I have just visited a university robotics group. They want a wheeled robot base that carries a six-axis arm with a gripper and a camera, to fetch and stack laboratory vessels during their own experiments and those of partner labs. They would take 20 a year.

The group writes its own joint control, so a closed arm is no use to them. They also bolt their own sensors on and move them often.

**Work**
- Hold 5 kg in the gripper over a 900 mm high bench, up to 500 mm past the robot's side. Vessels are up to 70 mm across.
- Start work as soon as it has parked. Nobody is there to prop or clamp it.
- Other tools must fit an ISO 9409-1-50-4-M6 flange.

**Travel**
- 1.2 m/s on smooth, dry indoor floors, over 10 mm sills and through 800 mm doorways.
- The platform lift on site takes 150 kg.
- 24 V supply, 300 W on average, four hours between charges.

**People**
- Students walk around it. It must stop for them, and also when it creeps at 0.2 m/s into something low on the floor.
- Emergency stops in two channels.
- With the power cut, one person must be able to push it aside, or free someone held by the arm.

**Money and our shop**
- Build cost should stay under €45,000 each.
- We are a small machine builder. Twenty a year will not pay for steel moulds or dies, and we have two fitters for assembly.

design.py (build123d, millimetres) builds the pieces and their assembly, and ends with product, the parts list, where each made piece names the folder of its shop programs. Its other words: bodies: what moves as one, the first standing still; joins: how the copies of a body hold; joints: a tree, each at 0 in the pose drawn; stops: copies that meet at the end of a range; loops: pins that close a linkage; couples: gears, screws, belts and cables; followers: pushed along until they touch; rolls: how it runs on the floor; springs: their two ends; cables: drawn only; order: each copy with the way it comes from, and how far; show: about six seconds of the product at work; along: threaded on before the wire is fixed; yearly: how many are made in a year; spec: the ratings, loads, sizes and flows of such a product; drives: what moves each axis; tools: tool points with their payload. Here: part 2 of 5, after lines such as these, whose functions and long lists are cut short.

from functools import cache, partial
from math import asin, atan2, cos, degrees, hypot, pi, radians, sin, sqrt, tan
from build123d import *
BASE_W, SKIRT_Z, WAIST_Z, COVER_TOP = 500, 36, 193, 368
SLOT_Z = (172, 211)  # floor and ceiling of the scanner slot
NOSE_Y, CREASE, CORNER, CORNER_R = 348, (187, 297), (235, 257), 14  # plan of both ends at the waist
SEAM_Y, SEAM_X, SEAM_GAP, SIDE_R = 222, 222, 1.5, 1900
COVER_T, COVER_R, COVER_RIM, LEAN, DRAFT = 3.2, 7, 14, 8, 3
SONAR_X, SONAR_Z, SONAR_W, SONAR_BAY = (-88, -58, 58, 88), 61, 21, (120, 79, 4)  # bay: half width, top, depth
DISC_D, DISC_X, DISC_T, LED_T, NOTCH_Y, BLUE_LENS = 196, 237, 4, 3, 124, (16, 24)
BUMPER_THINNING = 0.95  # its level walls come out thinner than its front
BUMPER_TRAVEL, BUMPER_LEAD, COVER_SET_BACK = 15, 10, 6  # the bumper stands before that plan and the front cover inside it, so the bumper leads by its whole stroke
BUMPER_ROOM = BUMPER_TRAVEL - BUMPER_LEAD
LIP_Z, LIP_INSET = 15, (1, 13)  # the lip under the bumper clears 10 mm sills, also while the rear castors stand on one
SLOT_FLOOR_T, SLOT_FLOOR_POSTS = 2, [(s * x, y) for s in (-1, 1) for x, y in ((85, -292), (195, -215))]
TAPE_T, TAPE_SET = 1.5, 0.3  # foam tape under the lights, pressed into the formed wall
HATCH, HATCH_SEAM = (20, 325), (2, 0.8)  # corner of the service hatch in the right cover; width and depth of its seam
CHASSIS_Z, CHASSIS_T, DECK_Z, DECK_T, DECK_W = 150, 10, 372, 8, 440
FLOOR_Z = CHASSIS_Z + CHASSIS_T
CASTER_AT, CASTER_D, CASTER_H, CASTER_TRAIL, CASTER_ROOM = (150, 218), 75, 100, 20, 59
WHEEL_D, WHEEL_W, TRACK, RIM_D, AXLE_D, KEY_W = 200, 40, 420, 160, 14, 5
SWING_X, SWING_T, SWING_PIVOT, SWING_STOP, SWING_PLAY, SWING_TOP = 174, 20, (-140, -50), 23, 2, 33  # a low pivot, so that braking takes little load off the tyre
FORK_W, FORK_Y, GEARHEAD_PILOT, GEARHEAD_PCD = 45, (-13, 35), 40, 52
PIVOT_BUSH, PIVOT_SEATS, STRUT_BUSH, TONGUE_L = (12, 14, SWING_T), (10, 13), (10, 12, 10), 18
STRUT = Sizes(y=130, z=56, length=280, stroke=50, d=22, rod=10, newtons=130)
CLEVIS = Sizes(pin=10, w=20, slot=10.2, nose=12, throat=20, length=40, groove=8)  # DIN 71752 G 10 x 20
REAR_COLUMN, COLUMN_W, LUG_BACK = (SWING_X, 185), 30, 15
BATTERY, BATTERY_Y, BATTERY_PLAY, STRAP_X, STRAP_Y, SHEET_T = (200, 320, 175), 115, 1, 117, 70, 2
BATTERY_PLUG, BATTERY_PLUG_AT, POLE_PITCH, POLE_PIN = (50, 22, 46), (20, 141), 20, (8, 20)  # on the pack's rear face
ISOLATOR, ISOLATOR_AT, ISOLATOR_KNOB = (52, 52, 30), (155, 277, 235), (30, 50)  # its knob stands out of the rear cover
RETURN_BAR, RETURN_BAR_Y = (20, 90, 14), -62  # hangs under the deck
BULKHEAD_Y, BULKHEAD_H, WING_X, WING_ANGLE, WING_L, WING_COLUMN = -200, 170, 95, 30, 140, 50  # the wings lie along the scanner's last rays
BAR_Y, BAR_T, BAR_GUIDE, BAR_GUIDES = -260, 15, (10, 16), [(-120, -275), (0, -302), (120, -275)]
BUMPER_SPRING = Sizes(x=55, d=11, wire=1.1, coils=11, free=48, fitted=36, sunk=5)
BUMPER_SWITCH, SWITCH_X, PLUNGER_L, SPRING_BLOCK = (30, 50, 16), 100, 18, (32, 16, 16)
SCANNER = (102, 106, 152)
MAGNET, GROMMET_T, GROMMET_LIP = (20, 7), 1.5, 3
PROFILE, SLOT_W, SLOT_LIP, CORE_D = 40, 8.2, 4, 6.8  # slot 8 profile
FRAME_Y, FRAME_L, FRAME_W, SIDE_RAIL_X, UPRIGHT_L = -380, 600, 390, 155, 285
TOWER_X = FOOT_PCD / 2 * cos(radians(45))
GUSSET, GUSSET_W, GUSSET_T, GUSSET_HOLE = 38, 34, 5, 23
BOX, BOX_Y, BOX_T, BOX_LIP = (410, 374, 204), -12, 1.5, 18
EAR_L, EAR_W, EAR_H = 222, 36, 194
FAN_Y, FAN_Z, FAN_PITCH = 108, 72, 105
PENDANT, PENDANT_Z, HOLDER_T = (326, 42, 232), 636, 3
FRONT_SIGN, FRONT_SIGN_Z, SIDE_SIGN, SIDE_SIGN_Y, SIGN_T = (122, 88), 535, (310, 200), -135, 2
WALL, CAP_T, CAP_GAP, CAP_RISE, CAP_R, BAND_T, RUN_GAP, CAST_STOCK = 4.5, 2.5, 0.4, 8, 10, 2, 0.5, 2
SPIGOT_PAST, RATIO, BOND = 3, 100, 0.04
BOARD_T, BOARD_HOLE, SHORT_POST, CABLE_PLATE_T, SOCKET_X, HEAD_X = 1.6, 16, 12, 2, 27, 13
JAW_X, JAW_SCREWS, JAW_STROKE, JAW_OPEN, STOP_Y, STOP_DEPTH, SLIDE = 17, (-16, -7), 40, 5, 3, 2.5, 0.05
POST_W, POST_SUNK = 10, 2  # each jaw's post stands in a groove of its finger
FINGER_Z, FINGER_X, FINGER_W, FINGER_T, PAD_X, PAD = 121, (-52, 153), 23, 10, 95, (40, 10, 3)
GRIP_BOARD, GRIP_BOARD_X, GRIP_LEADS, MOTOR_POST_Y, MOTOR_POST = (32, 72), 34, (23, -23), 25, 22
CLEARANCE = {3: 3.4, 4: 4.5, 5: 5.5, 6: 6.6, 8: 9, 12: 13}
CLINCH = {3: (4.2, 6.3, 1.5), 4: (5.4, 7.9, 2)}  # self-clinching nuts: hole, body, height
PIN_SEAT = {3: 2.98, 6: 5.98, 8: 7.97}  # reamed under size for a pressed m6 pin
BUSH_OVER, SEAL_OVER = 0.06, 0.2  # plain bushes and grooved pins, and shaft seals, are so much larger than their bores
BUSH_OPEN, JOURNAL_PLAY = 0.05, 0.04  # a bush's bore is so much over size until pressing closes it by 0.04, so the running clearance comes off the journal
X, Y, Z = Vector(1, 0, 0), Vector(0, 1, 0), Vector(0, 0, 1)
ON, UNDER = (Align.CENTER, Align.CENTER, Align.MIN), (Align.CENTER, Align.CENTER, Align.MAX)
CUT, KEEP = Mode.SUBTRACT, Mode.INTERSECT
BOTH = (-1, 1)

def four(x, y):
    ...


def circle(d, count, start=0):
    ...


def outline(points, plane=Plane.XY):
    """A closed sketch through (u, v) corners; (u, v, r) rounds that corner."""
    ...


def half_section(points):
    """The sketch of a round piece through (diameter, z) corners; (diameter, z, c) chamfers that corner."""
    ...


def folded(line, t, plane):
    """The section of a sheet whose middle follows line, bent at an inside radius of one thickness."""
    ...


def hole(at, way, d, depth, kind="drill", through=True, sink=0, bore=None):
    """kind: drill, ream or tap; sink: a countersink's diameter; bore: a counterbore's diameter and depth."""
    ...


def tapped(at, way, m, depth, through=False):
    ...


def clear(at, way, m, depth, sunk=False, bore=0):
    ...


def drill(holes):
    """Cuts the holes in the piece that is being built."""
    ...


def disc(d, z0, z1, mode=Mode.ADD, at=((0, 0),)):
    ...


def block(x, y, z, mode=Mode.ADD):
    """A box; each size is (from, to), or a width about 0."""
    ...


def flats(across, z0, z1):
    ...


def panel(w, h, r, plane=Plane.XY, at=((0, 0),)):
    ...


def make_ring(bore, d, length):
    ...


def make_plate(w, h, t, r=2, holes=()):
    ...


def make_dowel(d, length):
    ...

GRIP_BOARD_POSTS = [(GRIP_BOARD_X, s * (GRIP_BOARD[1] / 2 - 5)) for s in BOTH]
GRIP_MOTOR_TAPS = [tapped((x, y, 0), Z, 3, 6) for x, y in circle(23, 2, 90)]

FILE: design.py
def make_motor_plate():
    with BuildPart() as part:
        extrude(panel(30, 2 * MOTOR_POST_Y + 12, 4), 3)
        disc(12.2, 0, 3, CUT)
        disc(CLEARANCE[3], 0, 3, CUT, [(0, s * MOTOR_POST_Y) for s in BOTH] + [(h.at.X, h.at.Y) for h in GRIP_MOTOR_TAPS])
    return part.part


def make_gripper_motor():
    with BuildPart() as part:
        revolve(half_section([(6.06, -2), (12, -2), (12, 0), (30, 0), (30, 22, 0.5), (26, 22), (26, 44), (28, 44), (28, 54, 1), (0, 54), (0, 10), (6.06, 10)]), Axis.Z)
        drill(GRIP_MOTOR_TAPS)
    return part.part


FINGER_HOLES = [clear((s * JAW_X, y, FINGER_T), -Z, 4, FINGER_T) for s in BOTH for y in JAW_SCREWS]


def make_finger():
    (heel, tip), w, seat = FINGER_X, FINGER_W, PAD[0] / 2 + 3
    with BuildPart() as part:
        extrude(outline([(heel, -w, 2), (PAD_X + 20, -w, 20), (tip, -12, 3), (tip, -0.5, 2), (PAD_X + seat + 3, -0.5), (PAD_X + seat, -PAD[2], 6), (PAD_X - seat, -PAD[2], 6), (PAD_X - seat - 3, -0.5), (heel, -0.5, 2)]), FINGER_T)
        with Locations((JAW_X, 0, FINGER_T), (-JAW_X, 0, 0)):  # turned over, it suits the other jaw
            Box(POST_W, 2 * w + 2, 2 * POST_SUNK, mode=CUT)
        drill(FINGER_HOLES)
    return part.part


def make_gripper_board():
    return make_plate(*GRIP_BOARD, BOARD_T, holes=[hole((0, y, 0), Z, 3.2, BOARD_T) for _, y in GRIP_BOARD_POSTS])


def make_pad():
    return make_plate(*PAD, r=1)


# ================================================================ base: covers
SLOPE, TILT = tan(radians(DRAFT)), tan(radians(LEAN))


def end_plan(inset, z, back):
    """Plan of the base's front end at height z, so far inside the skin, back to y."""
    shift = abs(z - WAIST_Z) * TILT
    facet = (CREASE[1] - CORNER[1]) / (CORNER[0] - CREASE[0])
    corner = (CORNER[0] - inset, shift - CORNER[1] + inset * (hypot(1, facet) - facet))
    crease = (CREASE[0] - inset * sin(radians(35)), shift - CREASE[1] + inset * cos(radians(35)))
    tail = (corner[0] + (back - corner[1]) * SLOPE, back)
    with BuildSketch(Plane.XY.offset(z)) as sketch:
        with BuildLine():
            Polyline(crease, corner, tail, *[(-x, y) for x, y in (tail, corner, crease)])
            ThreePointArc((-crease[0], crease[1]), (0, shift - NOSE_Y + inset), crease)
        make_face()
        fillet(sketch.vertices().filter_by(lambda v: abs(v.Y - corner[1]) < 0.01), max(CORNER_R - inset, 10))
    return sketch.sketch


def sonar_bay(inset, y):
    """Section at y of the recess round the sonars, whose walls slope gently."""
    half, top = SONAR_BAY[0] + 1.6 * (42 - NOSE_Y - y) + 1.78 * inset, SONAR_BAY[1] + 0.7 * (31 - NOSE_Y - y) + 1.2 * inset
    return outline([(-half - 8, 10), (half + 8, 10), (half - 8, top, 26), (8 - half, top, 26)], Plane.XZ.offset(-y))


def plain_end(low, high, inset, past, sunk=0):
    back, reach = past - SEAM_Y, NOSE_Y + 10 - SEAM_Y
    levels = [low - 5, *([WAIST_Z] if low < WAIST_Z < high else []), high + 5]
    lid = inset * (BUMPER_THINNING if high < COVER_TOP else 1)
    side = [(back, low + lid - past * SLOPE), (back, high - lid + past * SLOPE), (-SEAM_Y - reach, high - lid - reach * SLOPE), (-SEAM_Y - reach, low + lid + reach * SLOPE)]
    with BuildPart() as body:
        loft([end_plan(inset + sunk, z, back + 5) for z in levels], ruled=True)
        extrude(outline(side, Plane.YZ), BASE_W, both=True, mode=KEEP)
        lids = [f for f in body.faces() if abs(f.normal_at().Z) > 0.9]
        fillet([e for f in lids for e in f.edges() if e.center().Y < back - 0.1], COVER_R - inset)
    return body.part


@cache
def end_body(low, high, inset=0.0, past=0.0):
    """An end of the base between two heights; with an inset it is the tool that the cover is formed on."""
    if low > SKIRT_Z:
        return plain_end(low, high, inset, past, COVER_SET_BACK)
    with BuildPart() as bay:
        loft([sonar_bay(inset, y - NOSE_Y) for y in (8, 62)])
        add(plain_end(low - 0.2, high, inset, past, SONAR_BAY[2]), mode=CUT)
    with BuildPart() as body:
        add(plain_end(low, high, inset, past))
        add(bay.part, mode=CUT)
    return body.part


def rim_cut(z):
    """What is routed out of a cover's level wall, leaving a rim."""
    return end_plan(COVER_RIM, z, 20 - SEAM_Y)


def caster_cut(travel=0):  # room for the castors to swivel
    with BuildSketch(Plane.XY.offset(SKIRT_Z)) as sketch:
        with Locations(*[(s * CASTER_AT[0], -CASTER_AT[1] - travel) for s in BOTH]):
            Circle(CASTER_ROOM)
    return sketch.sketch


def tyre_cut(side):
    return panel(100, WHEEL_D - 4, 8, Plane.XY.offset(SKIRT_Z), [(side * ((TRACK + WHEEL_W) / 2 - 43), 0)])


def scanner_cut():
    return panel(SCANNER[0] + 8, 2 * SCANNER[1] + 8, 8, Plane.XY.offset(SLOT_Z[1]), [(0, BULKHEAD_Y)])


def sonar_windows():
    return panel(SONAR_W, SONAR_W, 4, Plane.XZ.offset(NOSE_Y), [(x, SONAR_Z) for x in SONAR_X])


def make_end_cover(low, high, cuts, travel=0):
    with BuildPart() as part:
        add(end_body(low, high, past=-travel))
        add(end_body(low, high, COVER_T, 5), mode=CUT)
        for cut in cuts:
            extrude(cut, 12, both=True, mode=CUT)
        if low == SKIRT_Z:
            extrude(sonar_windows(), -60, mode=CUT)
    return part.part


def make_front_cover():
    return make_end_cover(SLOT_Z[1], COVER_TOP, [scanner_cut()])


def make_bumper():
    return make_end_cover(SKIRT_Z, SLOT_Z[0], [rim_cut(SKIRT_Z), caster_cut(BUMPER_ROOM), rim_cut(SLOT_Z[0])], BUMPER_ROOM)


def make_bumper_lip():
    """Bonded under the bumper's lower rim, whose draft its top follows."""
    back, (outer, inner) = -SEAM_Y - BUMPER_ROOM, LIP_INSET
    with BuildPart() as part:
        extrude(outline([(back, LIP_Z), (back, SKIRT_Z + BUMPER_ROOM * SLOPE), (-NOSE_Y, SKIRT_Z + (NOSE_Y - SEAM_Y) * SLOPE), (-NOSE_Y, LIP_Z)], Plane.YZ), BASE_W / 2, both=True)
        extrude(end_plan(outer, SKIRT_Z, -SEAM_Y), 30, both=True, mode=KEEP)
        for cut in (end_plan(inner, SKIRT_Z, 20 - SEAM_Y), caster_cut(BUMPER_ROOM)):
            extrude(cut, 30, both=True, mode=CUT)
    return part.part


KNOB_WINDOW = hole((-ISOLATOR_AT[0], 28 - NOSE_Y, ISOLATOR_AT[2]), Y, ISOLATOR_KNOB[0] + 4, 26)


def make_rear_cover():
    with BuildPart() as part:
        add(make_end_cover(SKIRT_Z, COVER_TOP, [rim_cut(SKIRT_Z), caster_cut()]))
        drill([KNOB_WINDOW])
    return part.part


def make_slot_floor():
    """The black floor of the scanner slot. It ends where the bumper's rim comes to at full stroke."""
    edge, back = SEAM_X - 2, BULKHEAD_Y - SHEET_T - 1
    half = [(WING_X, back), (edge, back + (edge - WING_X) * tan(radians(WING_ANGLE))), (edge, -NOSE_Y)]
    with BuildPart() as part:
        extrude(Pos(0, BUMPER_ROOM, -SLOT_Z[0]) * end_plan(COVER_RIM + 2, SLOT_Z[0], -100), SLOT_FLOOR_T, dir=Z)
        extrude(outline(half + [(-x, y) for x, y in half[::-1]]), SLOT_FLOOR_T, mode=KEEP)
        with BuildSketch():
            with Locations((0, BULKHEAD_Y)):
                SlotOverall(2 * SCANNER[1] - 16, SCANNER[0] - 22, rotation=90)
            with Locations(*SLOT_FLOOR_POSTS):
                Circle(CLEARANCE[3] / 2)
        extrude(amount=SLOT_FLOOR_T, mode=CUT)
    return part.part


def side_notch(grow, x):
    low, high = SLOT_Z
    return outline([(-SEAM_Y - 60, low - 4 - grow), (grow - NOTCH_Y, low + 8 - grow, 3 + grow), (grow - NOTCH_Y, high + grow, 3 + grow), (-SEAM_Y - 60, high + grow)], Plane.YZ.offset(x))


@cache
def side_body(inset=0.0, past=0.0):
    """The side toward +x, bowed in plan, with the dish for the light disc and the end of the scanner slot."""
    back, reach, length = SEAM_X - past, BASE_W / 2 + 5 - SEAM_X, SEAM_Y - SEAM_GAP + past
    section = [(back, SKIRT_Z + inset - past * SLOPE), (back, COVER_TOP - inset + past * SLOPE), (SEAM_X + reach, COVER_TOP - inset - reach * SLOPE), (SEAM_X + reach, SKIRT_Z + inset + reach * SLOPE)]
    dish = Plane((DISC_X - inset, 0, WAIST_Z), Z, X)
    with BuildPart() as body:
        extrude(outline(section, Plane.XZ), length, both=True)
        with Locations((BASE_W / 2 - SIDE_R, 0, 0)):
            Cylinder(SIDE_R - inset, DECK_Z, rotation=(0, 0, 180), align=ON, mode=KEEP)
        fillet([e for e in body.edges() if e.geom_type == GeomType.ELLIPSE], COVER_R + 3 - inset)
        revolve(dish * half_section([(0, 0), (DISC_D + 6 + 1.2 * inset, 0), (DISC_D + 30 + 1.2 * inset, 20), (0, 20)]), Axis(dish.origin, X), mode=CUT)
        loft([side_notch(inset - 2, SEAM_X - 12), side_notch(inset + 3, SEAM_X + 30)], mode=CUT)
        skin = body.faces().filter_by(GeomType.CYLINDER).sort_by(SortBy.AREA)[-1]
        notch = [e for e in skin.outer_wire().edges() if abs(e.center().Z - WAIST_Z) < 40 and 1 - length < e.center().Y < 0]
        fillet([*notch, *skin.inner_wires().edges()], COVER_T + 1 - inset)
    return body.part


def make_left_cover():
    with BuildPart() as part:
        add(side_body())
        add(side_body(COVER_T, 5), mode=CUT)
        extrude(tyre_cut(1), 12, both=True, mode=CUT)
        drill([lead_hole(1)])
    return part.part


def make_right_cover():  # the hatch is a seam only, and the whole cover comes off in its place
    (y, z), (w, depth) = HATCH, HATCH_SEAM
    with BuildPart() as seam:
        extrude(outline([(y - w / 2, COVER_TOP), (y - w / 2, z - w / 2, w / 2), (SEAM_Y, z - w / 2), (SEAM_Y, z + w / 2), (y + w / 2, z + w / 2), (y + w / 2, COVER_TOP)], Plane.YZ), BASE_W)
        with Locations((BASE_W / 2 - SIDE_R, 0, 0)):
            Cylinder(SIDE_R - depth, DECK_Z, rotation=(0, 0, 180), align=ON, mode=CUT)
    with BuildPart() as part:
        add(make_left_cover())
        add(seam.part, mode=CUT)
        mirror(about=Plane.YZ, mode=Mode.REPLACE)
    return part.part


def lead_hole(side):
    return hole((side * DISC_X, 0, WAIST_Z + DISC_D / 2 - 12), -side * X, 8, COVER_T + 1)


def make_light_disc():
    with BuildPart() as part:
        disc(DISC_D - 6, 0, DISC_T)
    return part.part


def make_ring_tape():
    return make_ring(DISC_D - 14, DISC_D, TAPE_T)


def make_lamp_tape():
    return make_plate(*BLUE_LENS, TAPE_T)


def make_blue_lens():
    return make_plate(*BLUE_LENS, 3)


TAB_HOLE = tapped((0, 16, DECK_Z - DECK_T - COVER_TOP), -Z, 5, 14, True)


def make_cover_tab():  # bonded under a cover's top wall, screwed under the deck
    seat = TAB_HOLE.at.Z
    with BuildPart() as part:
        extrude(outline([(-13, -COVER_T - 13 * SLOPE), (-1, -COVER_T - SLOPE), (2, seat), (26, seat), (26, seat - 14, 3), (-13, seat - 14, 8)], Plane.YZ), 12, both=True)
        drill([TAB_HOLE])
    return part.part


FACET = Vector(CREASE[1] - CORNER[1], CREASE[0] - CORNER[0]).normalized()  # outward, in plan
BLOCK_L, BLOCK_H, BAR_Z = 52, 20, CHASSIS_Z - BAR_GUIDE[1]
BLOCK_HOLE = tapped((0, 0, 0), -Z, 5, 13)


def make_cover_block():  # under the chassis; its square end suits a side cover, its leaning end a corner
    half = BLOCK_L / 2
    with BuildPart() as part:
        extrude(outline([(-half, 0), (half, 0), (half + BLOCK_H * TILT * FACET.Y, -BLOCK_H), (-half, -BLOCK_H)], Plane.XZ), 12, both=True)
        drill([BLOCK_HOLE])
    return part.part


def make_cover_magnet():
    d, height = MAGNET
    with BuildPart() as part:
        revolve(half_section([(0, -10), (5, -10, 0.5), (5, 0), (d, 0, 1), (d, height), (0, height)]), Axis.Z)
    return part.part


def corner_block(sx, sy):
    """The bumper's blocks are screwed under its bar; those of the rear cover carry magnets."""
    z = CHASSIS_Z - MAGNET[1] if sy > 0 else BAR_Z
    facet = end_plan(COVER_T, z, 0).edges().filter_by(GeomType.LINE).group_by(Axis.Y)[0].sort_by(Axis.X)[-1]
    p = facet.center() - FACET * (BLOCK_L / 2)
    return Plane((sx * p.X, -sy * p.Y - BUMPER_LEAD * (sy < 0), z), (sx * FACET.X, -sy * FACET.Y, 0), Z)


def side_block(sx, sy):
    out, r = Vector(cos(radians(5.2)), sin(radians(5.2))), SIDE_R - COVER_T - BLOCK_L / 2 - BOND
    return Plane((sx * (BASE_W / 2 - SIDE_R + r * out.X), sy * r * out.Y, CHASSIS_Z - MAGNET[1]), (-sx * out.X, -sy * out.Y, 0), Z)


def sonar_y(x):
    """The floor of the bumper's bay at x."""
    bow = NOSE_Y - CREASE[1]
    r = (CREASE[0] ** 2 + bow ** 2) / (2 * bow)
    return (WAIST_Z - SONAR_Z) * TILT + SONAR_BAY[2] - NOSE_Y + r - sqrt(r * r - x * x)


def make_sonar():
    with BuildPart() as part:
        extrude(panel(SONAR_W - 0.1, SONAR_W - 0.1, 4), -18)
        disc(15, -0.6, 0, CUT)
    return part.part


# ================================================================ base: the bumper's slide, springs and switches
BAR_SCREWS = [(p.X, p.Y) for p in (corner_block(s, -1).origin for s in BOTH)]
BAR_HOLES = [*(clear((x, y, BAR_T), -Z, 5, BAR_T, sunk=True) for x, y in BAR_SCREWS), *(hole((s * BUMPER_SPRING.x, BAR_Y, BAR_T / 2), -Y, BUMPER_SPRING.d + 0.5, BUMPER_SPRING.sunk, through=False) for s in BOTH)]
BAR_DROP = CHASSIS_Z - BAR_Z - BAR_T / 2  # springs and plungers lie so far under the chassis
SPRING_BLOCKS = [(s * BUMPER_SPRING.x, BAR_Y + BUMPER_SPRING.fitted - 2 * BUMPER_SPRING.sunk) for s in BOTH]
SWITCHES, HANGER_SCREWS = [(s * SWITCH_X, BAR_Y + PLUNGER_L) for s in BOTH], [(s * 10, 8) for s in BOTH]
HANGER_HOLES = [clear((x, y, 0), -Z, 4, SPRING_BLOCK[2]) for x, y in HANGER_SCREWS]
SPRING_POCKET = hole((0, 0, -BAR_DROP), Y, BUMPER_SPRING.d + 0.5, BUMPER_SPRING.sunk, through=False)
PLUNGER = Plane((0, 0, -BAR_DROP), X, Y)


def make_bumper_bar():
    """Rides on the heads of three shoulder screws. The middle slot is wider, so a knock on one corner swings it onto that side's switch."""
    half = [(172, BAR_Y, 4), (180, BAR_Y + 16, 3), (212, BAR_Y + 16, 3), (212, BAR_Y - 6, 3), (170, BAR_Y - 40, 10), (40, BAR_Y - 72, 20)]
    with BuildPart() as part:
        extrude(outline(half + [(-x, y, r) for x, y, r in half[::-1]]), BAR_T)
        with BuildSketch():
            for x, y in BAR_GUIDES:
                with Locations((x, y - BUMPER_TRAVEL / 2)):
                    RectangleRounded(BAR_GUIDE[0] + (0.6 if x else 1.4), BAR_GUIDE[0] + BUMPER_TRAVEL, BAR_GUIDE[0] / 2 - 0.5)
        extrude(amount=BAR_T, mode=CUT)
        drill(BAR_HOLES)
    return part.part


def make_spring_block():
    w, d, h = SPRING_BLOCK
    with BuildPart() as part:
        block(w, (0, d), (-h, 0))
        drill([*HANGER_HOLES, SPRING_POCKET])
    return part.part


def make_bumper_spring():
    return make_ring(BUMPER_SPRING.d - 2 * BUMPER_SPRING.wire, BUMPER_SPRING.d, BUMPER_SPRING.fitted)


def make_bumper_switch():
    w, d, h = BUMPER_SWITCH
    with BuildPart() as part:
        block(w, (0, d), (-h, 0))
        revolve(PLUNGER * half_section([(0, 0), (8.1, 0), (8.1, 8), (10, 8), (10, 10 + BUMPER_TRAVEL), (0, 10 + BUMPER_TRAVEL)]), Axis(PLUNGER.origin, Y), mode=CUT)
        drill(HANGER_HOLES)
    return part.part


def make_switch_plunger():
    with BuildPart() as part:
        revolve(half_section([(0, -PLUNGER_L), (8, -PLUNGER_L, 1), (8, 8), (9.9, 8), (9.9, 10), (0, 10)]), Axis.Z)
    return part.part


# ================================================================ base: chassis and drives
# Bought boxes: size, places
BASE_UNITS = {"Base computer": ((160, 110, 60), [(20, -125)]), "Safety controller": ((35, 100, 70), [(-82, -125)]), "Wheel driver": ((30, 100, 85), [(-148, -25), (148, -25)]),
              "Contactor": ((30, 50, 55), [(-143, 78), (-143, 160)]), "Fuse box": ((30, 60, 90), [(143, 83)]), "Charge relay": ((30, 30, 35), [(143, 156)])}
BOX_UNITS = {"Arm computer": ((130, 190, 60), [(-60, 40)]), "Converter": ((127, 280, 84), [(86, 20)]), "Safety relay": ((45, 60, 100), [(-48, -118)]),
             "Buffer battery": ((54, 100, 80), [(-155, -22)]), "Release converter": ((32, 50, 90), [(-155, -124)])}
UNIT_FOOT, CHARGER_Y = 3, 290


def unit_screws(size):
    w, d, _ = size
    return four(w / 2 - 20, d / 2 + 6) if w > 60 else [(0, s * (d / 2 + 6)) for s in BOTH]


def make_unit(size, fins=False):
    """An electric unit on a foot plate, with a terminal strip on top."""
    w, d, h = size
    with BuildPart() as part:
        extrude(panel(w, d, 3), h)
        extrude(panel(w, d + 24, 3), UNIT_FOOT)
        block(w - 6, (4 - d / 2, 16 - d / 2) if w > 60 else d - 6, (h, h + 8))
        if fins:
            with Locations((0, 12, h)), GridLocations(10, 0, int(w / 10) - 1, 1):
                Box(6, d - 20, 10, align=UNDER, mode=CUT)
        disc(CLEARANCE[3], 0, UNIT_FOOT, CUT, unit_screws(size))
    return part.part


def unit_spots(units):
    return [(x + u, y + v) for size, places in units.values() for x, y in places for u, v in unit_screws(size)]


def make_grommet(w, h, r, t):
    """Lines an opening in a plate that lies on z = 0."""
    with BuildPart() as part:
        extrude(panel(w, h, r), t)
        for z in (-GROMMET_T, t):
            extrude(panel(w + 2 * GROMMET_LIP, h + 2 * GROMMET_LIP, r + GROMMET_LIP, Plane.XY.offset(z)), GROMMET_T)
        extrude(panel(w - 2 * GROMMET_T, h - 2 * GROMMET_T, r - GROMMET_T), t + GROMMET_T, both=True, mode=CUT)
    return part.part


def front_column(side):
    """It stands turned, against the back of the bulkhead's wing."""
    return Pos(side * WING_X, BULKHEAD_Y - SHEET_T / 2, FLOOR_Z) * Rot(0, 0, side * WING_ANGLE) * Pos(side * WING_COLUMN, (COLUMN_W + SHEET_T) / 2)


COLUMNS = [*(front_column(s) for s in BOTH), *(Pos(s * REAR_COLUMN[0], REAR_COLUMN[1], FLOOR_Z) for s in BOTH)]
COLUMN_SCREWS = [(at.position.X, at.position.Y) for at in COLUMNS]
FORK_SCREWS = [(x, y + sum(FORK_Y) / 2) for x, y in circle(30, 4)]
STRAP_SCREWS = [(x, BATTERY_Y - 15 + y) for x, y in four(STRAP_X, STRAP_Y - 20)]
CHARGER_SCREWS = [(s * 30, CHARGER_Y) for s in BOTH]
BATTERY_END = (BATTERY[1] + BATTERY_PLAY + SHEET_T) / 2
BATTERY_STOP_SCREWS = [(s * 65, BATTERY_Y + BATTERY_END + 15) for s in BOTH]
ISOLATOR_FEET = [(ISOLATOR_AT[0] + s * 13, ISOLATOR_AT[1] - 22) for s in BOTH]
CHASSIS_WAY, CHASSIS_WAYS = (22, 76, 8), [(s * 116, -98) for s in BOTH]
CHASSIS_TAPS = {3: SLOT_FLOOR_POSTS, 4: [(x + u, y + v) for x, y in SPRING_BLOCKS + SWITCHES for u, v in HANGER_SCREWS], 5: [*STRAP_SCREWS, *BATTERY_STOP_SCREWS, *ISOLATOR_FEET], 8: BAR_GUIDES}
CHASSIS_HOLES = [*(tapped((x, y, CHASSIS_T), -Z, 3, 6.5) for x, y in unit_spots(BASE_UNITS)), *(clear((x, y, CHASSIS_T), -Z, 5, CHASSIS_T, sunk=True) for x, y in CHARGER_SCREWS),
                 *(clear((s * SWING_X + x, SWING_PIVOT[0] + y, CHASSIS_T), -Z, 5, CHASSIS_T) for s in BOTH for x, y in FORK_SCREWS),
                 *(tapped((x, y, CHASSIS_T), -Z, m, CHASSIS_T, True) for m, places in CHASSIS_TAPS.items() for x, y in places)]


def make_chassis():
    with BuildPart() as part:
        extrude(Pos(0, BUMPER_ROOM, -CHASSIS_Z) * end_plan(COVER_T + 4, CHASSIS_Z, -BUMPER_ROOM), CHASSIS_T, dir=Z)
        mirror(about=Plane.XZ)
        extrude(panel(100, WHEEL_D + 8, 6, at=[(s * (TRACK / 2 + 27), 0) for s in BOTH]), CHASSIS_T, mode=CUT)
        disc(CLEARANCE[12], 0, CHASSIS_T, CUT, COLUMN_SCREWS + four(*CASTER_AT))
        extrude(panel(*CHASSIS_WAY, at=CHASSIS_WAYS), CHASSIS_T, mode=CUT)
        extrude(panel(STRUT.d + 4, STRUT.d + 8, 5, at=[(s * SWING_X, STRUT.y) for s in BOTH]), CHASSIS_T, mode=CUT)
        drill(CHASSIS_HOLES)
    return part.part


RAIL_BOLTS, DECK_WAY, DECK_OPENING = four(SIDE_RAIL_X, 130), (0, -150), (120, 70, 15)
TABS = {turn: [Rot(0, 0, turn) * Pos(s * x, -SEAM_Y, COVER_TOP) for s in BOTH] for turn, x in ((0, 80), (90, 80), (180, 206), (270, 80))}  # their screws lie clear of the frame
DECK_SINKS = [clear((x, y, DECK_T), -Z, 8, DECK_T, sunk=True) for x, y in COLUMN_SCREWS]
RETURN_BAR_SCREWS = [(x, RETURN_BAR_Y) for _, x in unit_screws(RETURN_BAR)]
DECK_TAPS = [tapped((x, y, DECK_T), -Z, m, DECK_T, True) for m, places in ((8, RAIL_BOLTS), (3, RETURN_BAR_SCREWS)) for x, y in places]
DECK_HOLES = [clear((p.X, p.Y, DECK_T), -Z, 5, DECK_T, sunk=True) for p in ((tab * Pos(TAB_HOLE.at)).position for pair in TABS.values() for tab in pair)]


def make_deck():
    with BuildPart() as part:
        extrude(panel(DECK_W, DECK_W, 6), DECK_T)
        extrude(panel(*DECK_OPENING, at=[DECK_WAY]), DECK_T, mode=CUT)
        drill(DECK_SINKS + DECK_TAPS + DECK_HOLES)
    return part.part


COLUMN_L, BULKHEAD_SCREWS = DECK_Z - DECK_T - FLOOR_Z, (70, 150)
COLUMN_HOLES = [tapped((0, 0, 0), Z, 12, 24), tapped((0, 0, COLUMN_L), -Z, 8, 20), *(tapped((0, -COLUMN_W / 2, z), Y, 5, 12) for z in BULKHEAD_SCREWS)]


def make_column():
    with BuildPart() as part:
        Box(COLUMN_W, COLUMN_W, COLUMN_L, align=ON)
        drill(COLUMN_HOLES)
    return part.part


POST_L, POST_FLATS = CHASSIS_Z - CASTER_H, (27, 16)  # a spanner holds the post while the castor is changed
POST_HOLES = [tapped((0, 0, 0), Z, 12, POST_L / 2, True), tapped((0, 0, POST_L), -Z, 12, POST_L / 2, True)]


def make_caster_post():
    with BuildPart() as part:
        revolve(half_section([(0, 0), (30, 0, 1), (30, POST_L - 15), (44, POST_L - 8), (44, POST_L, 0.5), (0, POST_L)]), Axis.Z)
        flats(POST_FLATS[0], 0, POST_FLATS[1])
        drill(POST_HOLES)
    return part.part


def make_caster_stem():
    with BuildPart() as part:
        revolve(half_section([(0, 20), (12, 20, 1), (12, 0), (28, 0), (28, -4), (48, -4, 2), (48, -9), (14, -9), (14, -15), (24, -15), (24, -18), (0, -18)]), Axis.Z)
    return part.part


def make_caster_fork():
    axle = CASTER_D / 2 - CASTER_H
    with BuildPart() as part:
        extrude(outline([(-18, -12), (18, -12), (CASTER_TRAIL + 13, axle - 9, 8), (CASTER_TRAIL - 8, axle - 9, 8)], Plane.YZ), 17, both=True)
        block(28, 120, (-CASTER_H, -12), CUT)
        disc(52, -14.95, -9.05)
        disc(14.1, -15, -9, CUT)
        with Locations((0, CASTER_TRAIL, axle)):
            Cylinder(4, 40, rotation=(0, 90, 0))
    return part.part


def make_caster_wheel():
    with BuildPart() as part:
        Cylinder(CASTER_D / 2, 24)
        fillet(part.edges().filter_by(GeomType.CIRCLE), 6)
        Cylinder(10, 27.6)
        Cylinder(4.04, 28, mode=CUT)
    return part.part


SWING_HOLES = [*(clear((x, y, SWING_T / 2), -Z, 5, SWING_T) for x, y in circle(GEARHEAD_PCD, 4, 45)), hole((*SWING_PIVOT, SWING_T / 2), -Z, PIVOT_BUSH[1], SWING_T, "ream"),
               hole((SWING_PIVOT[0] + SWING_STOP, SWING_PIVOT[1], SWING_T / 2), -Z, 8 + 2 * SWING_PLAY, SWING_T), hole((STRUT.y, STRUT.z - WHEEL_D / 2, SWING_T / 2), -Z, STRUT_BUSH[1], SWING_T, "ream")]


def make_wheel_arm():
    """Lies flat with the wheel's axis at the origin; one piece suits both sides."""
    (px, py), eye, belly = SWING_PIVOT, STRUT.z - WHEEL_D / 2, -44
    nose, knee, tail, wrist = px - 13, px + FORK_Y[1], STRUT.y + CLEVIS.nose, STRUT.y - TONGUE_L - 8
    with BuildPart() as part:
        extrude(outline([(nose, py - 13, 8), (knee, py - 13, 20), (-24, belly, 30), (40, belly, 30), (wrist, eye - CLEVIS.nose, 30), (tail, eye - CLEVIS.nose, 10), (tail, eye + CLEVIS.nose, 10), (wrist, eye + CLEVIS.nose, 30),
                         (36, -10, 10), (36, SWING_TOP, 24), (-26, SWING_TOP, 20), (knee, py + 19, 20), (nose, py + 12, 8)]), SWING_T / 2, both=True)
        for s in BOTH:
            block((STRUT.y - TONGUE_L, tail), WHEEL_D, (s * STRUT_BUSH[2] / 2, s * SWING_T), CUT)
        disc(GEARHEAD_PILOT, -SWING_T, SWING_T, CUT)
        drill(SWING_HOLES)
    return part.part


FORK_TOP, FORK_GAP, FORK_SLOT = CHASSIS_Z - WHEEL_D / 2 - SWING_PIVOT[1], SWING_T + 0.3, (-13, 34)
FORK_CHEEK, PIVOT_STEPS = (FORK_W - FORK_GAP) / 2, (PIVOT_SEATS[0] + 0.03, PIVOT_BUSH[0] - JOURNAL_PLAY, PIVOT_SEATS[1] + 0.03)
FORK_PINS = [hole((FORK_W / 2, y, 0), -X, d, depth, "ream") for y, d, depth in ((0, PIVOT_SEATS[1], FORK_CHEEK + 1), (0, PIVOT_SEATS[0], FORK_W), (SWING_STOP, PIN_SEAT[8], FORK_W))]
FORK_TAPS = [tapped((x, y, FORK_TOP), -Z, 5, 13) for x, y in FORK_SCREWS]


def make_pivot_fork():
    with BuildPart() as part:
        block(FORK_W, FORK_Y, (FORK_SLOT[0], FORK_TOP))
        extrude(panel(FORK_GAP, 2 * FORK_SLOT[1], 7.5, Plane.XZ), FORK_W, both=True, mode=CUT)
        drill(FORK_PINS + FORK_TAPS)
    return part.part


def make_pivot_pin():
    """Both ends are pressed into the fork, up to the journal's shoulder."""
    (small, journal, large), head = PIVOT_STEPS, FORK_W - FORK_CHEEK + RUN_GAP
    with BuildPart() as part:
        revolve(half_section([(0, 0), (small, 0, 0.8), (small, FORK_CHEEK), (journal, FORK_CHEEK, 0.3), (journal, head), (large, head + 1), (large, FORK_W, 0.5), (0, FORK_W)]), Axis.Z)
    return part.part


def make_clevis():
    """Its pin lies along x at the origin, its shank points up."""
    with BuildPart() as part:
        extrude(outline([(-CLEVIS.w / 2, -CLEVIS.nose, 6), (CLEVIS.w / 2, -CLEVIS.nose, 6), (CLEVIS.w / 2, CLEVIS.throat + 7), (-CLEVIS.w / 2, CLEVIS.throat + 7)], Plane.YZ), CLEVIS.w / 2, both=True)
        disc(CLEVIS.w - 2, CLEVIS.throat, CLEVIS.length)
        block(CLEVIS.slot, CLEVIS.w, (-CLEVIS.nose, CLEVIS.throat), CUT)
        Cylinder(CLEVIS.pin / 2, CLEVIS.w, rotation=(0, 90, 0), mode=CUT)
    return part.part


STRUT_HEAD, STRUT_GLAND, PISTON_Z, PISTON = (24, 70, 22), 92, 130, (19, 10)  # from the lower pin


def make_strut_rod():
    """With the release head, whose solenoid holds the piston's valve open."""
    w, length, h = STRUT_HEAD
    with BuildPart() as part:
        add(make_clevis())
        extrude(panel(w, length, 4, Plane.XY.offset(CLEVIS.length), [(0, (w - length) / 2)]), h)
        disc(STRUT.rod, CLEVIS.length + h, PISTON_Z)
        disc(PISTON[0] - 0.1, PISTON_Z, PISTON_Z + PISTON[1])
    return part.part


def make_strut_tube():
    low, high, top, guide = PISTON_Z - STRUT.stroke / 2, PISTON_Z + PISTON[1] + STRUT.stroke / 2, STRUT.length - CLEVIS.length, STRUT.rod + 0.08
    with BuildPart() as part:
        revolve(half_section([(guide, STRUT_GLAND), (STRUT.d, STRUT_GLAND, 1.5), (STRUT.d, top, 1.5), (0, top), (0, high), (PISTON[0], high), (PISTON[0], low), (guide, low)]), Axis.Z)
        with Locations(Pos(0, 0, STRUT.length) * Rot(180, 0, 0)):
            add(make_clevis())
    return part.part


CLIP_Z = CLEVIS.w + 0.2


def make_clevis_pin():
    d, groove, end = CLEVIS.pin - 0.05, CLEVIS.groove, CLIP_Z + 3.5
    with BuildPart() as part:
        revolve(half_section([(0, -2), (14, -2, 0.5), (14, 0), (d, 0), (d, CLIP_Z), (groove, CLIP_Z), (groove, CLIP_Z + 1.05), (d, CLIP_Z + 1.05), (d, end, 0.8), (0, end)]), Axis.Z)
    return part.part


LUG_FACE = REAR_COLUMN[1] - COLUMN_W / 2
LUG_EYE = hole((STRUT.y, STRUT.z + STRUT.length, STRUT_BUSH[2]), -Z, STRUT_BUSH[1], STRUT_BUSH[2], "ream")
LUG_HOLES = [clear((LUG_FACE, FLOOR_Z + z, STRUT_BUSH[2] / 2), -X, 5, LUG_BACK) for z in BULKHEAD_SCREWS]


def make_strut_lug():
    """Carries the strut's head on a rear column."""
    (y, z, t), r, foot = LUG_EYE.at, CLEVIS.nose, LUG_HOLES[0].at.Y - 10
    with BuildPart() as part:
        extrude(outline([(LUG_FACE, foot), (LUG_FACE, z + r), (y - r, z + r, 10), (y - r, z - r, 10), (LUG_FACE - LUG_BACK, z - r, 6), (LUG_FACE - LUG_BACK, foot, 3)]), t)
        drill([LUG_EYE, *LUG_HOLES])
    return part.part


GEARHEAD_TAPS = [tapped((x, y, 0), -Z, 5, 12) for x, y in circle(GEARHEAD_PCD, 4, 45)]
HUB_Z = (SWING_T + 7, SWING_T + 35)  # from the gearhead's face
WHEEL_Z = TRACK / 2 - SWING_X + SWING_T / 2
AXLE_TAP = tapped((0, 0, HUB_Z[1] - 0.5), -Z, 5, 14)


def make_wheel_motor():
    with BuildPart() as part:
        revolve(half_section([(0, -20), (17.06, -20), (17.06, 3), (39.97, 3, 0.5), (39.97, 0), (62, 0), (62, -50), (0, -50)]), Axis.Z)
        extrude(panel(60, 60, 8, Plane.XY.offset(-50)), -95)
        block(18, 78, (-122, -102))
        drill(GEARHEAD_TAPS)
    return part.part


def make_key():  # DIN 6885 A 5 x 5 x 20
    with BuildPart() as part:
        with BuildSketch(Plane.YZ.offset(AXLE_D / 2 - 3)):
            with Locations((0, sum(HUB_Z) / 2)):
                SlotOverall(20, KEY_W, rotation=90)
        extrude(amount=KEY_W)
    return part.part

def make_wheel_shaft():
    with BuildPart() as part:
        revolve(half_section([(0, -19.9), (17, -19.9), (17, HUB_Z[0]), (AXLE_D - 0.02, HUB_Z[0]), (AXLE_D - 0.02, AXLE_TAP.at.Z, 0.5), (0, AXLE_TAP.at.Z)]), Axis.Z)
        add(make_key(), mode=CUT)
        drill([AXLE_TAP])
    return part.part


KEYWAY, HUB_WINDOW_D, HUB_WINDOWS = AXLE_D / 2 + 2.3, 38, circle(90, 6, 30)


def make_wheel_hub():
    low, high, d = WHEEL_Z - WHEEL_W / 2 + 1, WHEEL_Z + WHEEL_W / 2 - 1, RIM_D - 0.1
    with BuildPart() as part:
        revolve(half_section([(AXLE_D, low, 0.4), (d, low, 1), (d, high, 1), (RIM_D - 14, high), (RIM_D - 24, HUB_Z[1]), (AXLE_D, HUB_Z[1], 0.4)]), Axis.Z)
        disc(HUB_WINDOW_D, low, high, CUT, HUB_WINDOWS)
        block((0, KEYWAY), KEY_W, HUB_Z, CUT)
    return part.part


def make_tyre():
    with BuildPart() as part:
        Cylinder(WHEEL_D / 2, WHEEL_W)
        fillet(part.edges().filter_by(GeomType.CIRCLE), 6)
        Cylinder(RIM_D / 2, WHEEL_W, mode=CUT)
    return part.part


PLUG_FACE = Plane((BATTERY_PLUG_AT[0], (BATTERY[1] + BATTERY_PLUG[1]) / 2, BATTERY_PLUG_AT[1]), Y, X)
POLES = [(0, s * POLE_PITCH / 2) for s in BOTH]


def make_battery():
    w, d, h = BATTERY
    with BuildPart() as part:
        Box(w, d, h, align=ON)
        fillet(part.edges(), 5)
        with Locations(PLUG_FACE):
            Box(*BATTERY_PLUG[1:], BATTERY_PLUG[0], align=UNDER)
            with Locations(*POLES):
                Cylinder(POLE_PIN[0] / 2, POLE_PIN[1] + 2, align=UNDER, mode=CUT)
    return part.part


def make_battery_plug():
    """Its sprung contact pins hold it; two ribs give the fingers a grip."""
    (length, d, h), pin = BATTERY_PLUG, POLE_PIN[0] + BUSH_OVER
    with BuildPart() as part:
        extrude(panel(d - 2, h, 3), length)
        extrude(panel(d - 2, h + 10, 3, Plane.XY.offset(length - 6)), 6)
        with Locations(*[(x, y, -POLE_PIN[1]) for x, y in POLES]):
            add(make_dowel(pin, POLE_PIN[1] + 2))
    return part.part


ISOLATOR_SCREWS = [(s * 20, -12) for s in BOTH]
ISOLATOR_TAPS = [tapped((x, y, 0), -Z, 4, 11) for x, y in ISOLATOR_SCREWS]
ISOLATOR_FACE = Plane(ISOLATOR_AT, -X, Y)
ISOLATOR_LINE = [(SHEET_T / 2 - 34, SHEET_T / 2), (SHEET_T / 2, SHEET_T / 2), (SHEET_T / 2, ISOLATOR_AT[2] - FLOOR_Z + 20)]


def make_isolator():
    (w, h, depth), (d, reach) = ISOLATOR, ISOLATOR_KNOB
    with BuildPart() as part:
        extrude(panel(w, h, 4), -depth)
        disc(d, 0, reach - 16)
        extrude(panel(9, d - 2, 3), reach)
        drill(ISOLATOR_TAPS)
    return part.part


def make_isolator_bracket():
    """Its origin is on the chassis, under the isolator's face."""
    x, y, z = ISOLATOR_AT
    with BuildPart() as part:
        extrude(folded(ISOLATOR_LINE, SHEET_T, Plane.YZ), ISOLATOR[0] / 2, both=True)
        with BuildSketch(Plane((0, 0, z - FLOOR_Z), -X, Y)):
            with Locations((0, 20)):
                SlotCenterToCenter(40, ISOLATOR_KNOB[0] + 1, rotation=90)
            with Locations(*ISOLATOR_SCREWS):
                Circle(CLEARANCE[4] / 2)
        extrude(amount=SHEET_T, mode=CUT)
        disc(CLEARANCE[5], 0, SHEET_T, CUT, [(u - x, v - y) for u, v in ISOLATOR_FEET])
    return part.part


TRAY_LINE = [(-BATTERY_END, 30), (-BATTERY_END, SHEET_T / 2), (BATTERY_END - 3, SHEET_T / 2)]
BATTERY_STOP_LINE = [(BATTERY_END, 30), (BATTERY_END, SHEET_T / 2), (BATTERY_END + 25, SHEET_T / 2)]
STRAP_SIDE = (BATTERY[0] + SHEET_T) / 2 + BATTERY_PLAY
STRAP_HALF = [(STRAP_X + 10, SHEET_T / 2), (STRAP_SIDE, SHEET_T / 2), (STRAP_SIDE, BATTERY[2] + BATTERY_PLAY + SHEET_T / 2)]
STRAP_LINE = [(-x, z) for x, z in STRAP_HALF] + STRAP_HALF[::-1]
STRAP_W, STRAP_HOLES = 28, [hole((s * STRAP_X, 0, 0), Z, 6, SHEET_T) for s in BOTH]


def make_battery_tray():
    with BuildPart() as part:
        extrude(folded(TRAY_LINE, SHEET_T, Plane.YZ), STRAP_X + 10, both=True)
        extrude(panel(140, 240, 20), SHEET_T, mode=CUT)
        disc(CLEARANCE[5], 0, SHEET_T, CUT, [(x, y - BATTERY_Y) for x, y in STRAP_SCREWS])
    return part.part


def make_battery_stop():
    """With its plug pulled and this off, the battery slides out to the rear."""
    with BuildPart() as part:
        extrude(folded(BATTERY_STOP_LINE, SHEET_T, Plane.YZ), 85, both=True)
        disc(CLEARANCE[5], 0, SHEET_T, CUT, [(x, y - BATTERY_Y) for x, y in BATTERY_STOP_SCREWS])
    return part.part


def make_battery_strap():
    with BuildPart() as part:
        extrude(folded(STRAP_LINE, SHEET_T, Plane.XZ), STRAP_W / 2, both=True)
        drill(STRAP_HOLES)
    return part.part


WING = [(WING_X, 0), (WING_X + WING_L * cos(radians(WING_ANGLE)), WING_L * sin(radians(WING_ANGLE)))]
BULKHEAD_LINE = [(-x, y) for x, y in WING[::-1]] + WING
WING_HOLES = [clear(wing.from_local_coords((0, -COLUMN_W / 2 - SHEET_T, z)) - (0, BULKHEAD_Y - SHEET_T / 2, FLOOR_Z), wing.y_dir, 5, SHEET_T + 1) for wing in map(Plane, COLUMNS[:2]) for z in BULKHEAD_SCREWS]
SCANNER_SCREWS = [(x, 105 + z) for x, z in four(36, 25)]
SCANNER_TAPS = [tapped((x, 0, z), -Y, 5, 12) for x, z in SCANNER_SCREWS]


def make_bulkhead():
    with BuildPart() as part:
        extrude(folded(BULKHEAD_LINE, SHEET_T, Plane.XY), BULKHEAD_H)
        with BuildSketch(Plane.XZ):
            with Locations(*SCANNER_SCREWS):
                Circle(CLEARANCE[5] / 2)
            with Locations((0, 120)):
                Circle(12)
        extrude(amount=SHEET_T, both=True, mode=CUT)
        drill(WING_HOLES)
    return part.part


def lamp_plane(side):
    """Where a blue lamp sits, at the end of the slot in a side cover."""
    x, lean = SEAM_X + 11, 5 / 42
    return Plane((side * x, (x - SEAM_X + 12) * lean - 2.15 - NOTCH_Y, sum(SLOT_Z) / 2 + 4), (1, side * lean, 0), (side * lean, -1, 0))


def make_scanner():
    """Hangs head down, with its window in the slot."""
    w, d, h = SCANNER
    with BuildPart() as part:
        extrude(outline([(-w / 2, 0), (-w / 2, -d, 40), (w / 2, -d, 40), (w / 2, 0)], Plane.XY.offset(58)), h - 56)
        with Locations((0, -d / 2 - 3, 2)):
            Cone(36, 46, 56, align=ON)
        drill(SCANNER_TAPS)
    return part.part


CHARGER_TAPS = [tapped((x, 0, 0), -Z, 5, 13) for x, _ in CHARGER_SCREWS]


def make_charging_contacts():
    with BuildPart() as part:
        extrude(panel(84, 24, 4), SKIRT_Z + 4 - CHASSIS_Z)
        extrude(panel(26, 18, 3, at=[(s * 22, 0) for s in BOTH]), SKIRT_Z - CHASSIS_Z)
        drill(CHARGER_TAPS)
    return part.part


# ================================================================ frame
def profile_section():
    half, lip = PROFILE / 2, PROFILE / 2 - SLOT_LIP
    side = [(SLOT_W / 2, half + 1), (SLOT_W / 2, lip), (10.5, lip, 0.8), (10.5, 12.5, 0.8), (4.5, 6.5, 0.8)]
    slot = outline(side + [(-p[0], *p[1:]) for p in side[::-1]])
    with BuildSketch() as sketch:
        RectangleRounded(PROFILE, PROFILE, 2)
        with PolarLocations(0, 4):
            add(slot, mode=CUT)
        Circle(CORE_D / 2, mode=CUT)
        with Locations(*four(15.2, 15.2)):
            Circle(2.8, mode=CUT)
    return sketch.sketch


def end_taps(length):
    return [tapped((0, 0, 0), Z, 8, 18, True), tapped((0, 0, length), -Z, 8, 18, True)]


SIDE_RAIL_L, TIE_RAIL_L, TIE_RAIL_Y, RAIL_BORE = FRAME_L - 2 * PROFILE, 2 * SIDE_RAIL_X - PROFILE, -240, 14
# Each upright is bolted through both its rails, since the arm's moment would make brackets alone slip
TOP_RAIL_HOLES = [clear((0, PROFILE / 2, z), -Y, 8, PROFILE, bore=RAIL_BORE) for z in (PROFILE / 2, FRAME_L - PROFILE / 2)]
CROSS_RAIL_HOLES = [end_taps(FRAME_W)[0], *(clear((0, -PROFILE / 2, FRAME_W / 2 + s * TOWER_X), Y, 8, PROFILE, bore=RAIL_BORE) for s in BOTH),
                    *(hole((PROFILE / 2, 0, FRAME_W / 2 + s * SIDE_RAIL_X), -X, 8, PROFILE) for s in BOTH)]  # for the key
SIDE_RAIL_HOLES = [*end_taps(SIDE_RAIL_L), hole((PROFILE / 2, 0, TIE_RAIL_Y - FRAME_Y - PROFILE), -X, 8, PROFILE),
                   *(clear((0, PROFILE / 2, s * RAIL_BOLTS[-1][1] - FRAME_Y - PROFILE), -Y, 8, PROFILE, bore=RAIL_BORE) for s in BOTH)]


def make_rail(length, holes=()):
    with BuildPart() as part:
        extrude(profile_section(), length)
        if holes:
            drill(holes)
    return part.part


def make_cross_rail():
    return make_rail(FRAME_W, CROSS_RAIL_HOLES)


def make_side_rail():
    return make_rail(SIDE_RAIL_L, SIDE_RAIL_HOLES)


def make_tie_rail():
    return make_rail(TIE_RAIL_L, end_taps(TIE_RAIL_L))


def make_upright():
    return make_rail(UPRIGHT_L, end_taps(UPRIGHT_L))


def make_top_rail():
    return make_rail(FRAME_L, TOP_RAIL_HOLES)


def make_slot_nut():
    """Its origin is on the profile's face."""
    with BuildPart() as part:
        half = [(3.9, -1), (3.9, -SLOT_LIP), (8, -SLOT_LIP), (8, -8.5), (5.5, -11)]
        extrude(outline(half + [(-y, z) for y, z in half[::-1]], Plane.YZ), 9, both=True)
        block(9, 9, (-SLOT_LIP, 0), CUT)
        disc(8, -11, 0, CUT)
    return part.part


def make_corner_bracket():
    """Its legs run along x and z."""
    with BuildPart() as part:
        extrude(outline([(0, 0), (GUSSET, 0), (GUSSET, GUSSET_T), (GUSSET_T, GUSSET), (0, GUSSET)], Plane.XZ), GUSSET_W / 2, both=True)
        block((GUSSET_T, GUSSET), GUSSET_W - 7, (GUSSET_T, GUSSET), CUT)
        drill([clear((GUSSET_HOLE, 0, 0), Z, 8, GUSSET_T), clear((0, 0, GUSSET_HOLE), X, 8, GUSSET_T)])
    return part.part


def make_front_sign():
    return make_plate(*FRONT_SIGN, SIGN_T)


def make_side_sign():
    return make_plate(*SIDE_SIGN, SIGN_T, holes=[hole((EAR_Y + y - SIDE_SIGN_Y, z, 0), Z, 7, SIGN_T) for y, z in EAR_SCREWS])


# ================================================================ controller and pendant
BOX_HALF = [(BOX[0] / 2 - BOX_LIP, BOX[2] - 1.5 * BOX_T), ((BOX[0] - BOX_T) / 2, BOX[2] - 1.5 * BOX_T), ((BOX[0] - BOX_T) / 2, BOX_T / 2)]
BOX_LINE = [(-x, z) for x, z in BOX_HALF] + BOX_HALF[::-1]
LID_LINE = [(s * (BOX[1] - BOX_T) / 2, z) for s, z in ((-1, 2.5), (-1, BOX[2] - BOX_T / 2), (1, BOX[2] - BOX_T / 2), (1, 2.5))]
LID_SCREWS = [(s * (BOX[0] / 2 - 11), y) for s in BOTH for y in (-160, 0, 160)]
LUG_Y, LUG_W = (-222, FRAME_Y + FRAME_L - PROFILE / 2 - BOX_Y), 30  # lugs of the floor: the box is unbolted shut and drawn out sideways
BOX_BOLTS, EAR_SCREWS = [(s * SIDE_RAIL_X, y) for s in BOTH for y in LUG_Y], [(EAR_L - 18, z) for z in (-80, 0, 80)]
EAR_Y = FRAME_Y + 3
BOX_NUTS = [hole(at, way, CLINCH[3][0], BOX_T) for at, way in (*(((x, y, BOX_T), -Z) for x, y in unit_spots(BOX_UNITS)), *(((x, y, BOX[2] - BOX_T), -Z) for x, y in LID_SCREWS),
                                                               *(((s * BOX[0] / 2, EAR_Y + y - BOX_Y, BOX[2] / 2 + z), -s * X) for s in BOTH for y, z in EAR_SCREWS))]
PANEL_PARTS = {"Network socket": (-110, 80, 22), "Arm socket": (67, 156, 22), "Main switch": (147, 77, 22), "Pendant socket": (-92, 143, 22), "Camera socket": (175, 86, 22), "Service port": (-135, 185, 16)}  # x, z, hole
SIGNAL_SOCKETS, SIGNAL_SHELL = [Plane((x, BOX_T - BOX[1] / 2, z), along, -Y) for x, z, along in ((-57, 90, Z), (149, 182, X))], (25, 8.5)  # D-sub, size A
SIGNAL_SCREWS = [(s * 33.3 / 2, 0) for s in BOTH]
SIGNAL_TAPS = [tapped((x, y, 0), -Z, 3, 6, True) for x, y in SIGNAL_SCREWS]
SIDE_STOP = hole((BOX[0] / 2, -110, 150), -X, 22, BOX_T)
RELEASE_BUTTONS = [hole((BOX[0] / 2, y, 100), -X, 22, BOX_T) for y in (-118, -80)]  # for the arm's brakes and for the wheels'
PANEL_NUTS = [hole((BOX[0] / 2 - 11, -BOX[1] / 2, z), Y, CLINCH[3][0], BOX_T) for z in (12, 155, 174)]  # earthing screws
SUPPLY_HOLE = 36


def make_controller_tray():
    with BuildPart() as part:
        extrude(folded(BOX_LINE, BOX_T, Plane.XZ), BOX[1] / 2 - 2 * BOX_T, both=True)
        extrude(panel(LUG_W, LUG_Y[1] - LUG_Y[0] + LUG_W, 5, at=[(s * SIDE_RAIL_X, sum(LUG_Y) / 2) for s in BOTH]), BOX_T)
        disc(CLEARANCE[8], 0, BOX_T, CUT, BOX_BOLTS)
        disc(SUPPLY_HOLE, 0, BOX_T, CUT, [(DECK_WAY[0], DECK_WAY[1] - BOX_Y)])
        with BuildSketch(Plane.YZ):  # air inlet
            with Locations((FAN_Y, FAN_Z)):
                Circle(57)
                with Locations(*four(FAN_PITCH / 2, FAN_PITCH / 2)):
                    Circle(CLEARANCE[4] / 2)
        extrude(amount=-BOX[0], mode=CUT)
        with BuildSketch(Plane.YZ):  # air outlet
            with Locations((40, BOX[2] / 2)), GridLocations(16, 0, 12, 1):
                SlotOverall(110, 6, rotation=90)
        extrude(amount=BOX[0], mode=CUT)
        drill([*BOX_NUTS, SIDE_STOP, *RELEASE_BUTTONS])
    return part.part


def make_controller_lid():
    with BuildPart() as part:
        extrude(folded(LID_LINE, BOX_T, Plane.YZ), BOX[0] / 2, both=True)
        disc(CLEARANCE[3], BOX[2] - BOX_T, BOX[2], CUT, LID_SCREWS)
        drill([hole((x, -BOX[1] / 2, z), Y, d, BOX_T) for x, z, d in PANEL_PARTS.values()] + PANEL_NUTS)
        for plane in SIGNAL_SOCKETS:
            with BuildSketch(plane):
                RectangleRounded(SIGNAL_SHELL[0] + 1, SIGNAL_SHELL[1] + 1, 2)
                with Locations(*SIGNAL_SCREWS):
                    Circle(CLEARANCE[3] / 2)
            extrude(amount=BOX_T, mode=CUT)
    return part.part


EAR_LINE = [(0, EAR_L), (0, 0), (EAR_W, 0)]


def make_rack_ear():
    with BuildPart() as part:
        extrude(folded(EAR_LINE, SHEET_T, Plane.XY), EAR_H / 2, both=True)
        extrude(panel(34, 92, 10, Plane.YZ, [(62, 0)]), SHEET_T, both=True, mode=CUT)
        with BuildSketch(Plane.XZ):
            with Locations(*[(EAR_W / 2 + 3, s * 72) for s in BOTH]):
                SlotOverall(32, 14, rotation=90)
        extrude(amount=SHEET_T, both=True, mode=CUT)
        drill([clear((SHEET_T / 2, y, z), -X, 3, SHEET_T) for y, z in EAR_SCREWS])
    return part.part


FAN_TAPS = [tapped((x, y, 0), -Z, 4, 12) for x, y in four(FAN_PITCH / 2, FAN_PITCH / 2)]


def make_fan():
    with BuildPart() as part:
        extrude(panel(120, 120, 6), -25)
        disc(114, -25, 0, CUT)
        disc(44, -25, 0)
        with Locations((0, 0, -12)), PolarLocations(39, 7):
            Box(40, 22, 1.5, rotation=(40, 0, 0))
        drill(FAN_TAPS)
    return part.part


def make_fan_filter():
    with BuildPart() as part:
        extrude(panel(128, 128, 5), 13)
        with GridLocations(0, 9, 1, 10):
            Box(92, 5, 13, align=ON, mode=CUT)
        drill([clear((x, y, 13), -Z, 4, 13, bore=5) for x, y in four(FAN_PITCH / 2, FAN_PITCH / 2)])
    return part.part


def panel_neck(d):
    return [(0, -16), (d - 2, -16), (d + 0.8, -BOX_T - 0.4), (d + 0.8, -BOX_T), (d - 0.1, -BOX_T), (d - 0.1, 0)]


def make_panel_socket(d=22):
    """With its plug."""
    with BuildPart() as part:
        revolve(half_section([*panel_neck(d), (d, 3), (d, 24, 1), (d - 7, 24), (d - 9, 40), (0, 40)]), Axis.Z)
        extrude(panel(d + 8, d + 8, 3), 4)
    return part.part


def make_main_switch():
    with BuildPart() as part:
        revolve(half_section([*panel_neck(22), (0, 0)]), Axis.Z)
        extrude(panel(25, 30, 2), 6)
        extrude(panel(8, 24, 3), 16)
    return part.part


def make_signal_socket():
    with BuildPart() as part:
        extrude(panel(40, 12.5, 1), -6)
        extrude(panel(*SIGNAL_SHELL, 2), 6)
        drill(SIGNAL_TAPS)
    return part.part


def make_side_stop_button():
    with BuildPart() as part:
        revolve(half_section([*panel_neck(SIDE_STOP.d), (30, 0), (30, 6), (20, 6), (20, 14), (40, 14), (40, 26, 5), (0, 26)]), Axis.Z)
    return part.part


def make_release_button():  # a collar guards it
    with BuildPart() as part:
        revolve(half_section([*panel_neck(RELEASE_BUTTONS[0].d), (29, 0), (29, 12, 1), (24, 12), (24, 8), (0, 8)]), Axis.Z)
    return part.part


def make_service_port():
    with BuildPart() as part:
        revolve(half_section([*panel_neck(16), (0, 0)]), Axis.Z)
        extrude(panel(32, 30, 2), 2)
        extrude(panel(28, 12, 2, at=[(0, 7)]), 9)
        extrude(panel(22, 10, 2, at=[(0, -7)]), 6)
    return part.part


def make_cable_clamp():
    with BuildPart() as part:
        extrude(outline([(-22, 0), (22, 0), (22, 6), (9, 22, 3), (-9, 22, 3), (-22, 6)], Plane.XZ), 17, both=True)
        drill([hole((0, -17, 12), Y, 9.5, 34)])
    return part.part


HOLDER_BOLTS = [(s * TOWER_X, z) for s in BOTH for z in (-165, -130)]
PENDANT_STUD, STUD_D, HOOK_DEPTH = (100, -30), 8, 30  # the pendant hangs by two studs in open slots and lifts off


def make_pendant_holder():
    (x, y), r = PENDANT_STUD, STUD_D / 2 + 0.2
    top, floor = y + HOOK_DEPTH, y - STUD_D / 2
    half = [(x - r - 5, top, 2), (x - r, top - 8), (x - r, floor, 3), (x + r, floor, 3), (x + r, top - 8), (x + r + 5, top, 2), (x + 20, top, 5), (x + 20, -87, 8), (66, -120, 8), (66, -180, 8)]
    with BuildPart() as part:
        extrude(outline(half + [(-p[0], *p[1:]) for p in half[::-1]]), HOLDER_T)
        disc(CLEARANCE[8], 0, HOLDER_T, CUT, HOLDER_BOLTS)
    return part.part


STOP_AT, PENDANT_SEAM = (130, 78), 14


def pendant_plan(inset=0):
    x, y = PENDANT[0] / 2 - inset, PENDANT[2] / 2 - inset
    return outline([(-x - 4, y, 36 - inset), (22 - x, -y, 30 - inset), (x - 22, -y, 30 - inset), (x + 4, y, 36 - inset)])


def make_pendant():
    (w, d, h), neck, studs = PENDANT, HOLDER_T + 0.3, [(s * PENDANT_STUD[0], PENDANT_STUD[1]) for s in BOTH]
    with BuildPart() as part:
        extrude(pendant_plan(), d)
        fillet(part.edges().group_by(Axis.Z)[0] + part.edges().group_by(Axis.Z)[-1], 9)
        with BuildSketch(Plane.XY.offset(PENDANT_SEAM)):  # between its two shells
            Rectangle(2 * w, 2 * h)
            add(pendant_plan(1), mode=CUT)
        extrude(amount=1, mode=CUT)
        extrude(panel(220, 168, 3, Plane.XY.offset(d), [(-8, 0)]), -2, mode=CUT)  # screen
        disc(16, d - 20, d, CUT, [STOP_AT])
        disc(7, 0, 6, CUT, [(s * (w / 2 - 26), 0) for s in BOTH])
        disc(STUD_D, -neck, 0, at=studs)
        disc(2 * STUD_D, -neck - 3, -neck, at=studs)
    return part.part


def make_stop_button():
    with BuildPart() as part:
        revolve(half_section([(0, -20), (16, -20), (16, 0), (24, 0), (24, 6), (16, 6), (16, 12), (32, 12), (32, 22, 4), (0, 22)]), Axis.Z)
    return part.part


# ================================================================ where the copies stand, and how they go together
PLACES, BODIES, JOINS, JOINTS, COUPLES, DRIVES, STOPS, LOOPS, SPRINGS, FOLLOWERS, STANDARD, WHEELS = {}, {"base": []}, [], [], [], [], [], [], [], [], {}, []
SCREW_NAMES = {"ISO4762": "Cap screw", "ISO7380": "Button screw", "ISO10642": "Countersunk screw"}


def place(name, body, at):
    """Adds a copy and gives its name."""
    PLACES.setdefault(name, []).append(at.location if isinstance(at, Plane) else at)
    BODIES.setdefault(body, []).append(f"{name}-{len(PLACES[name])}")
    return BODIES[body][-1]


def step(steps, names, way=None, travel=0):
    steps.append({"put": list(names), **({"from": list(way), "travel": travel} if way is not None else {})})
    return names
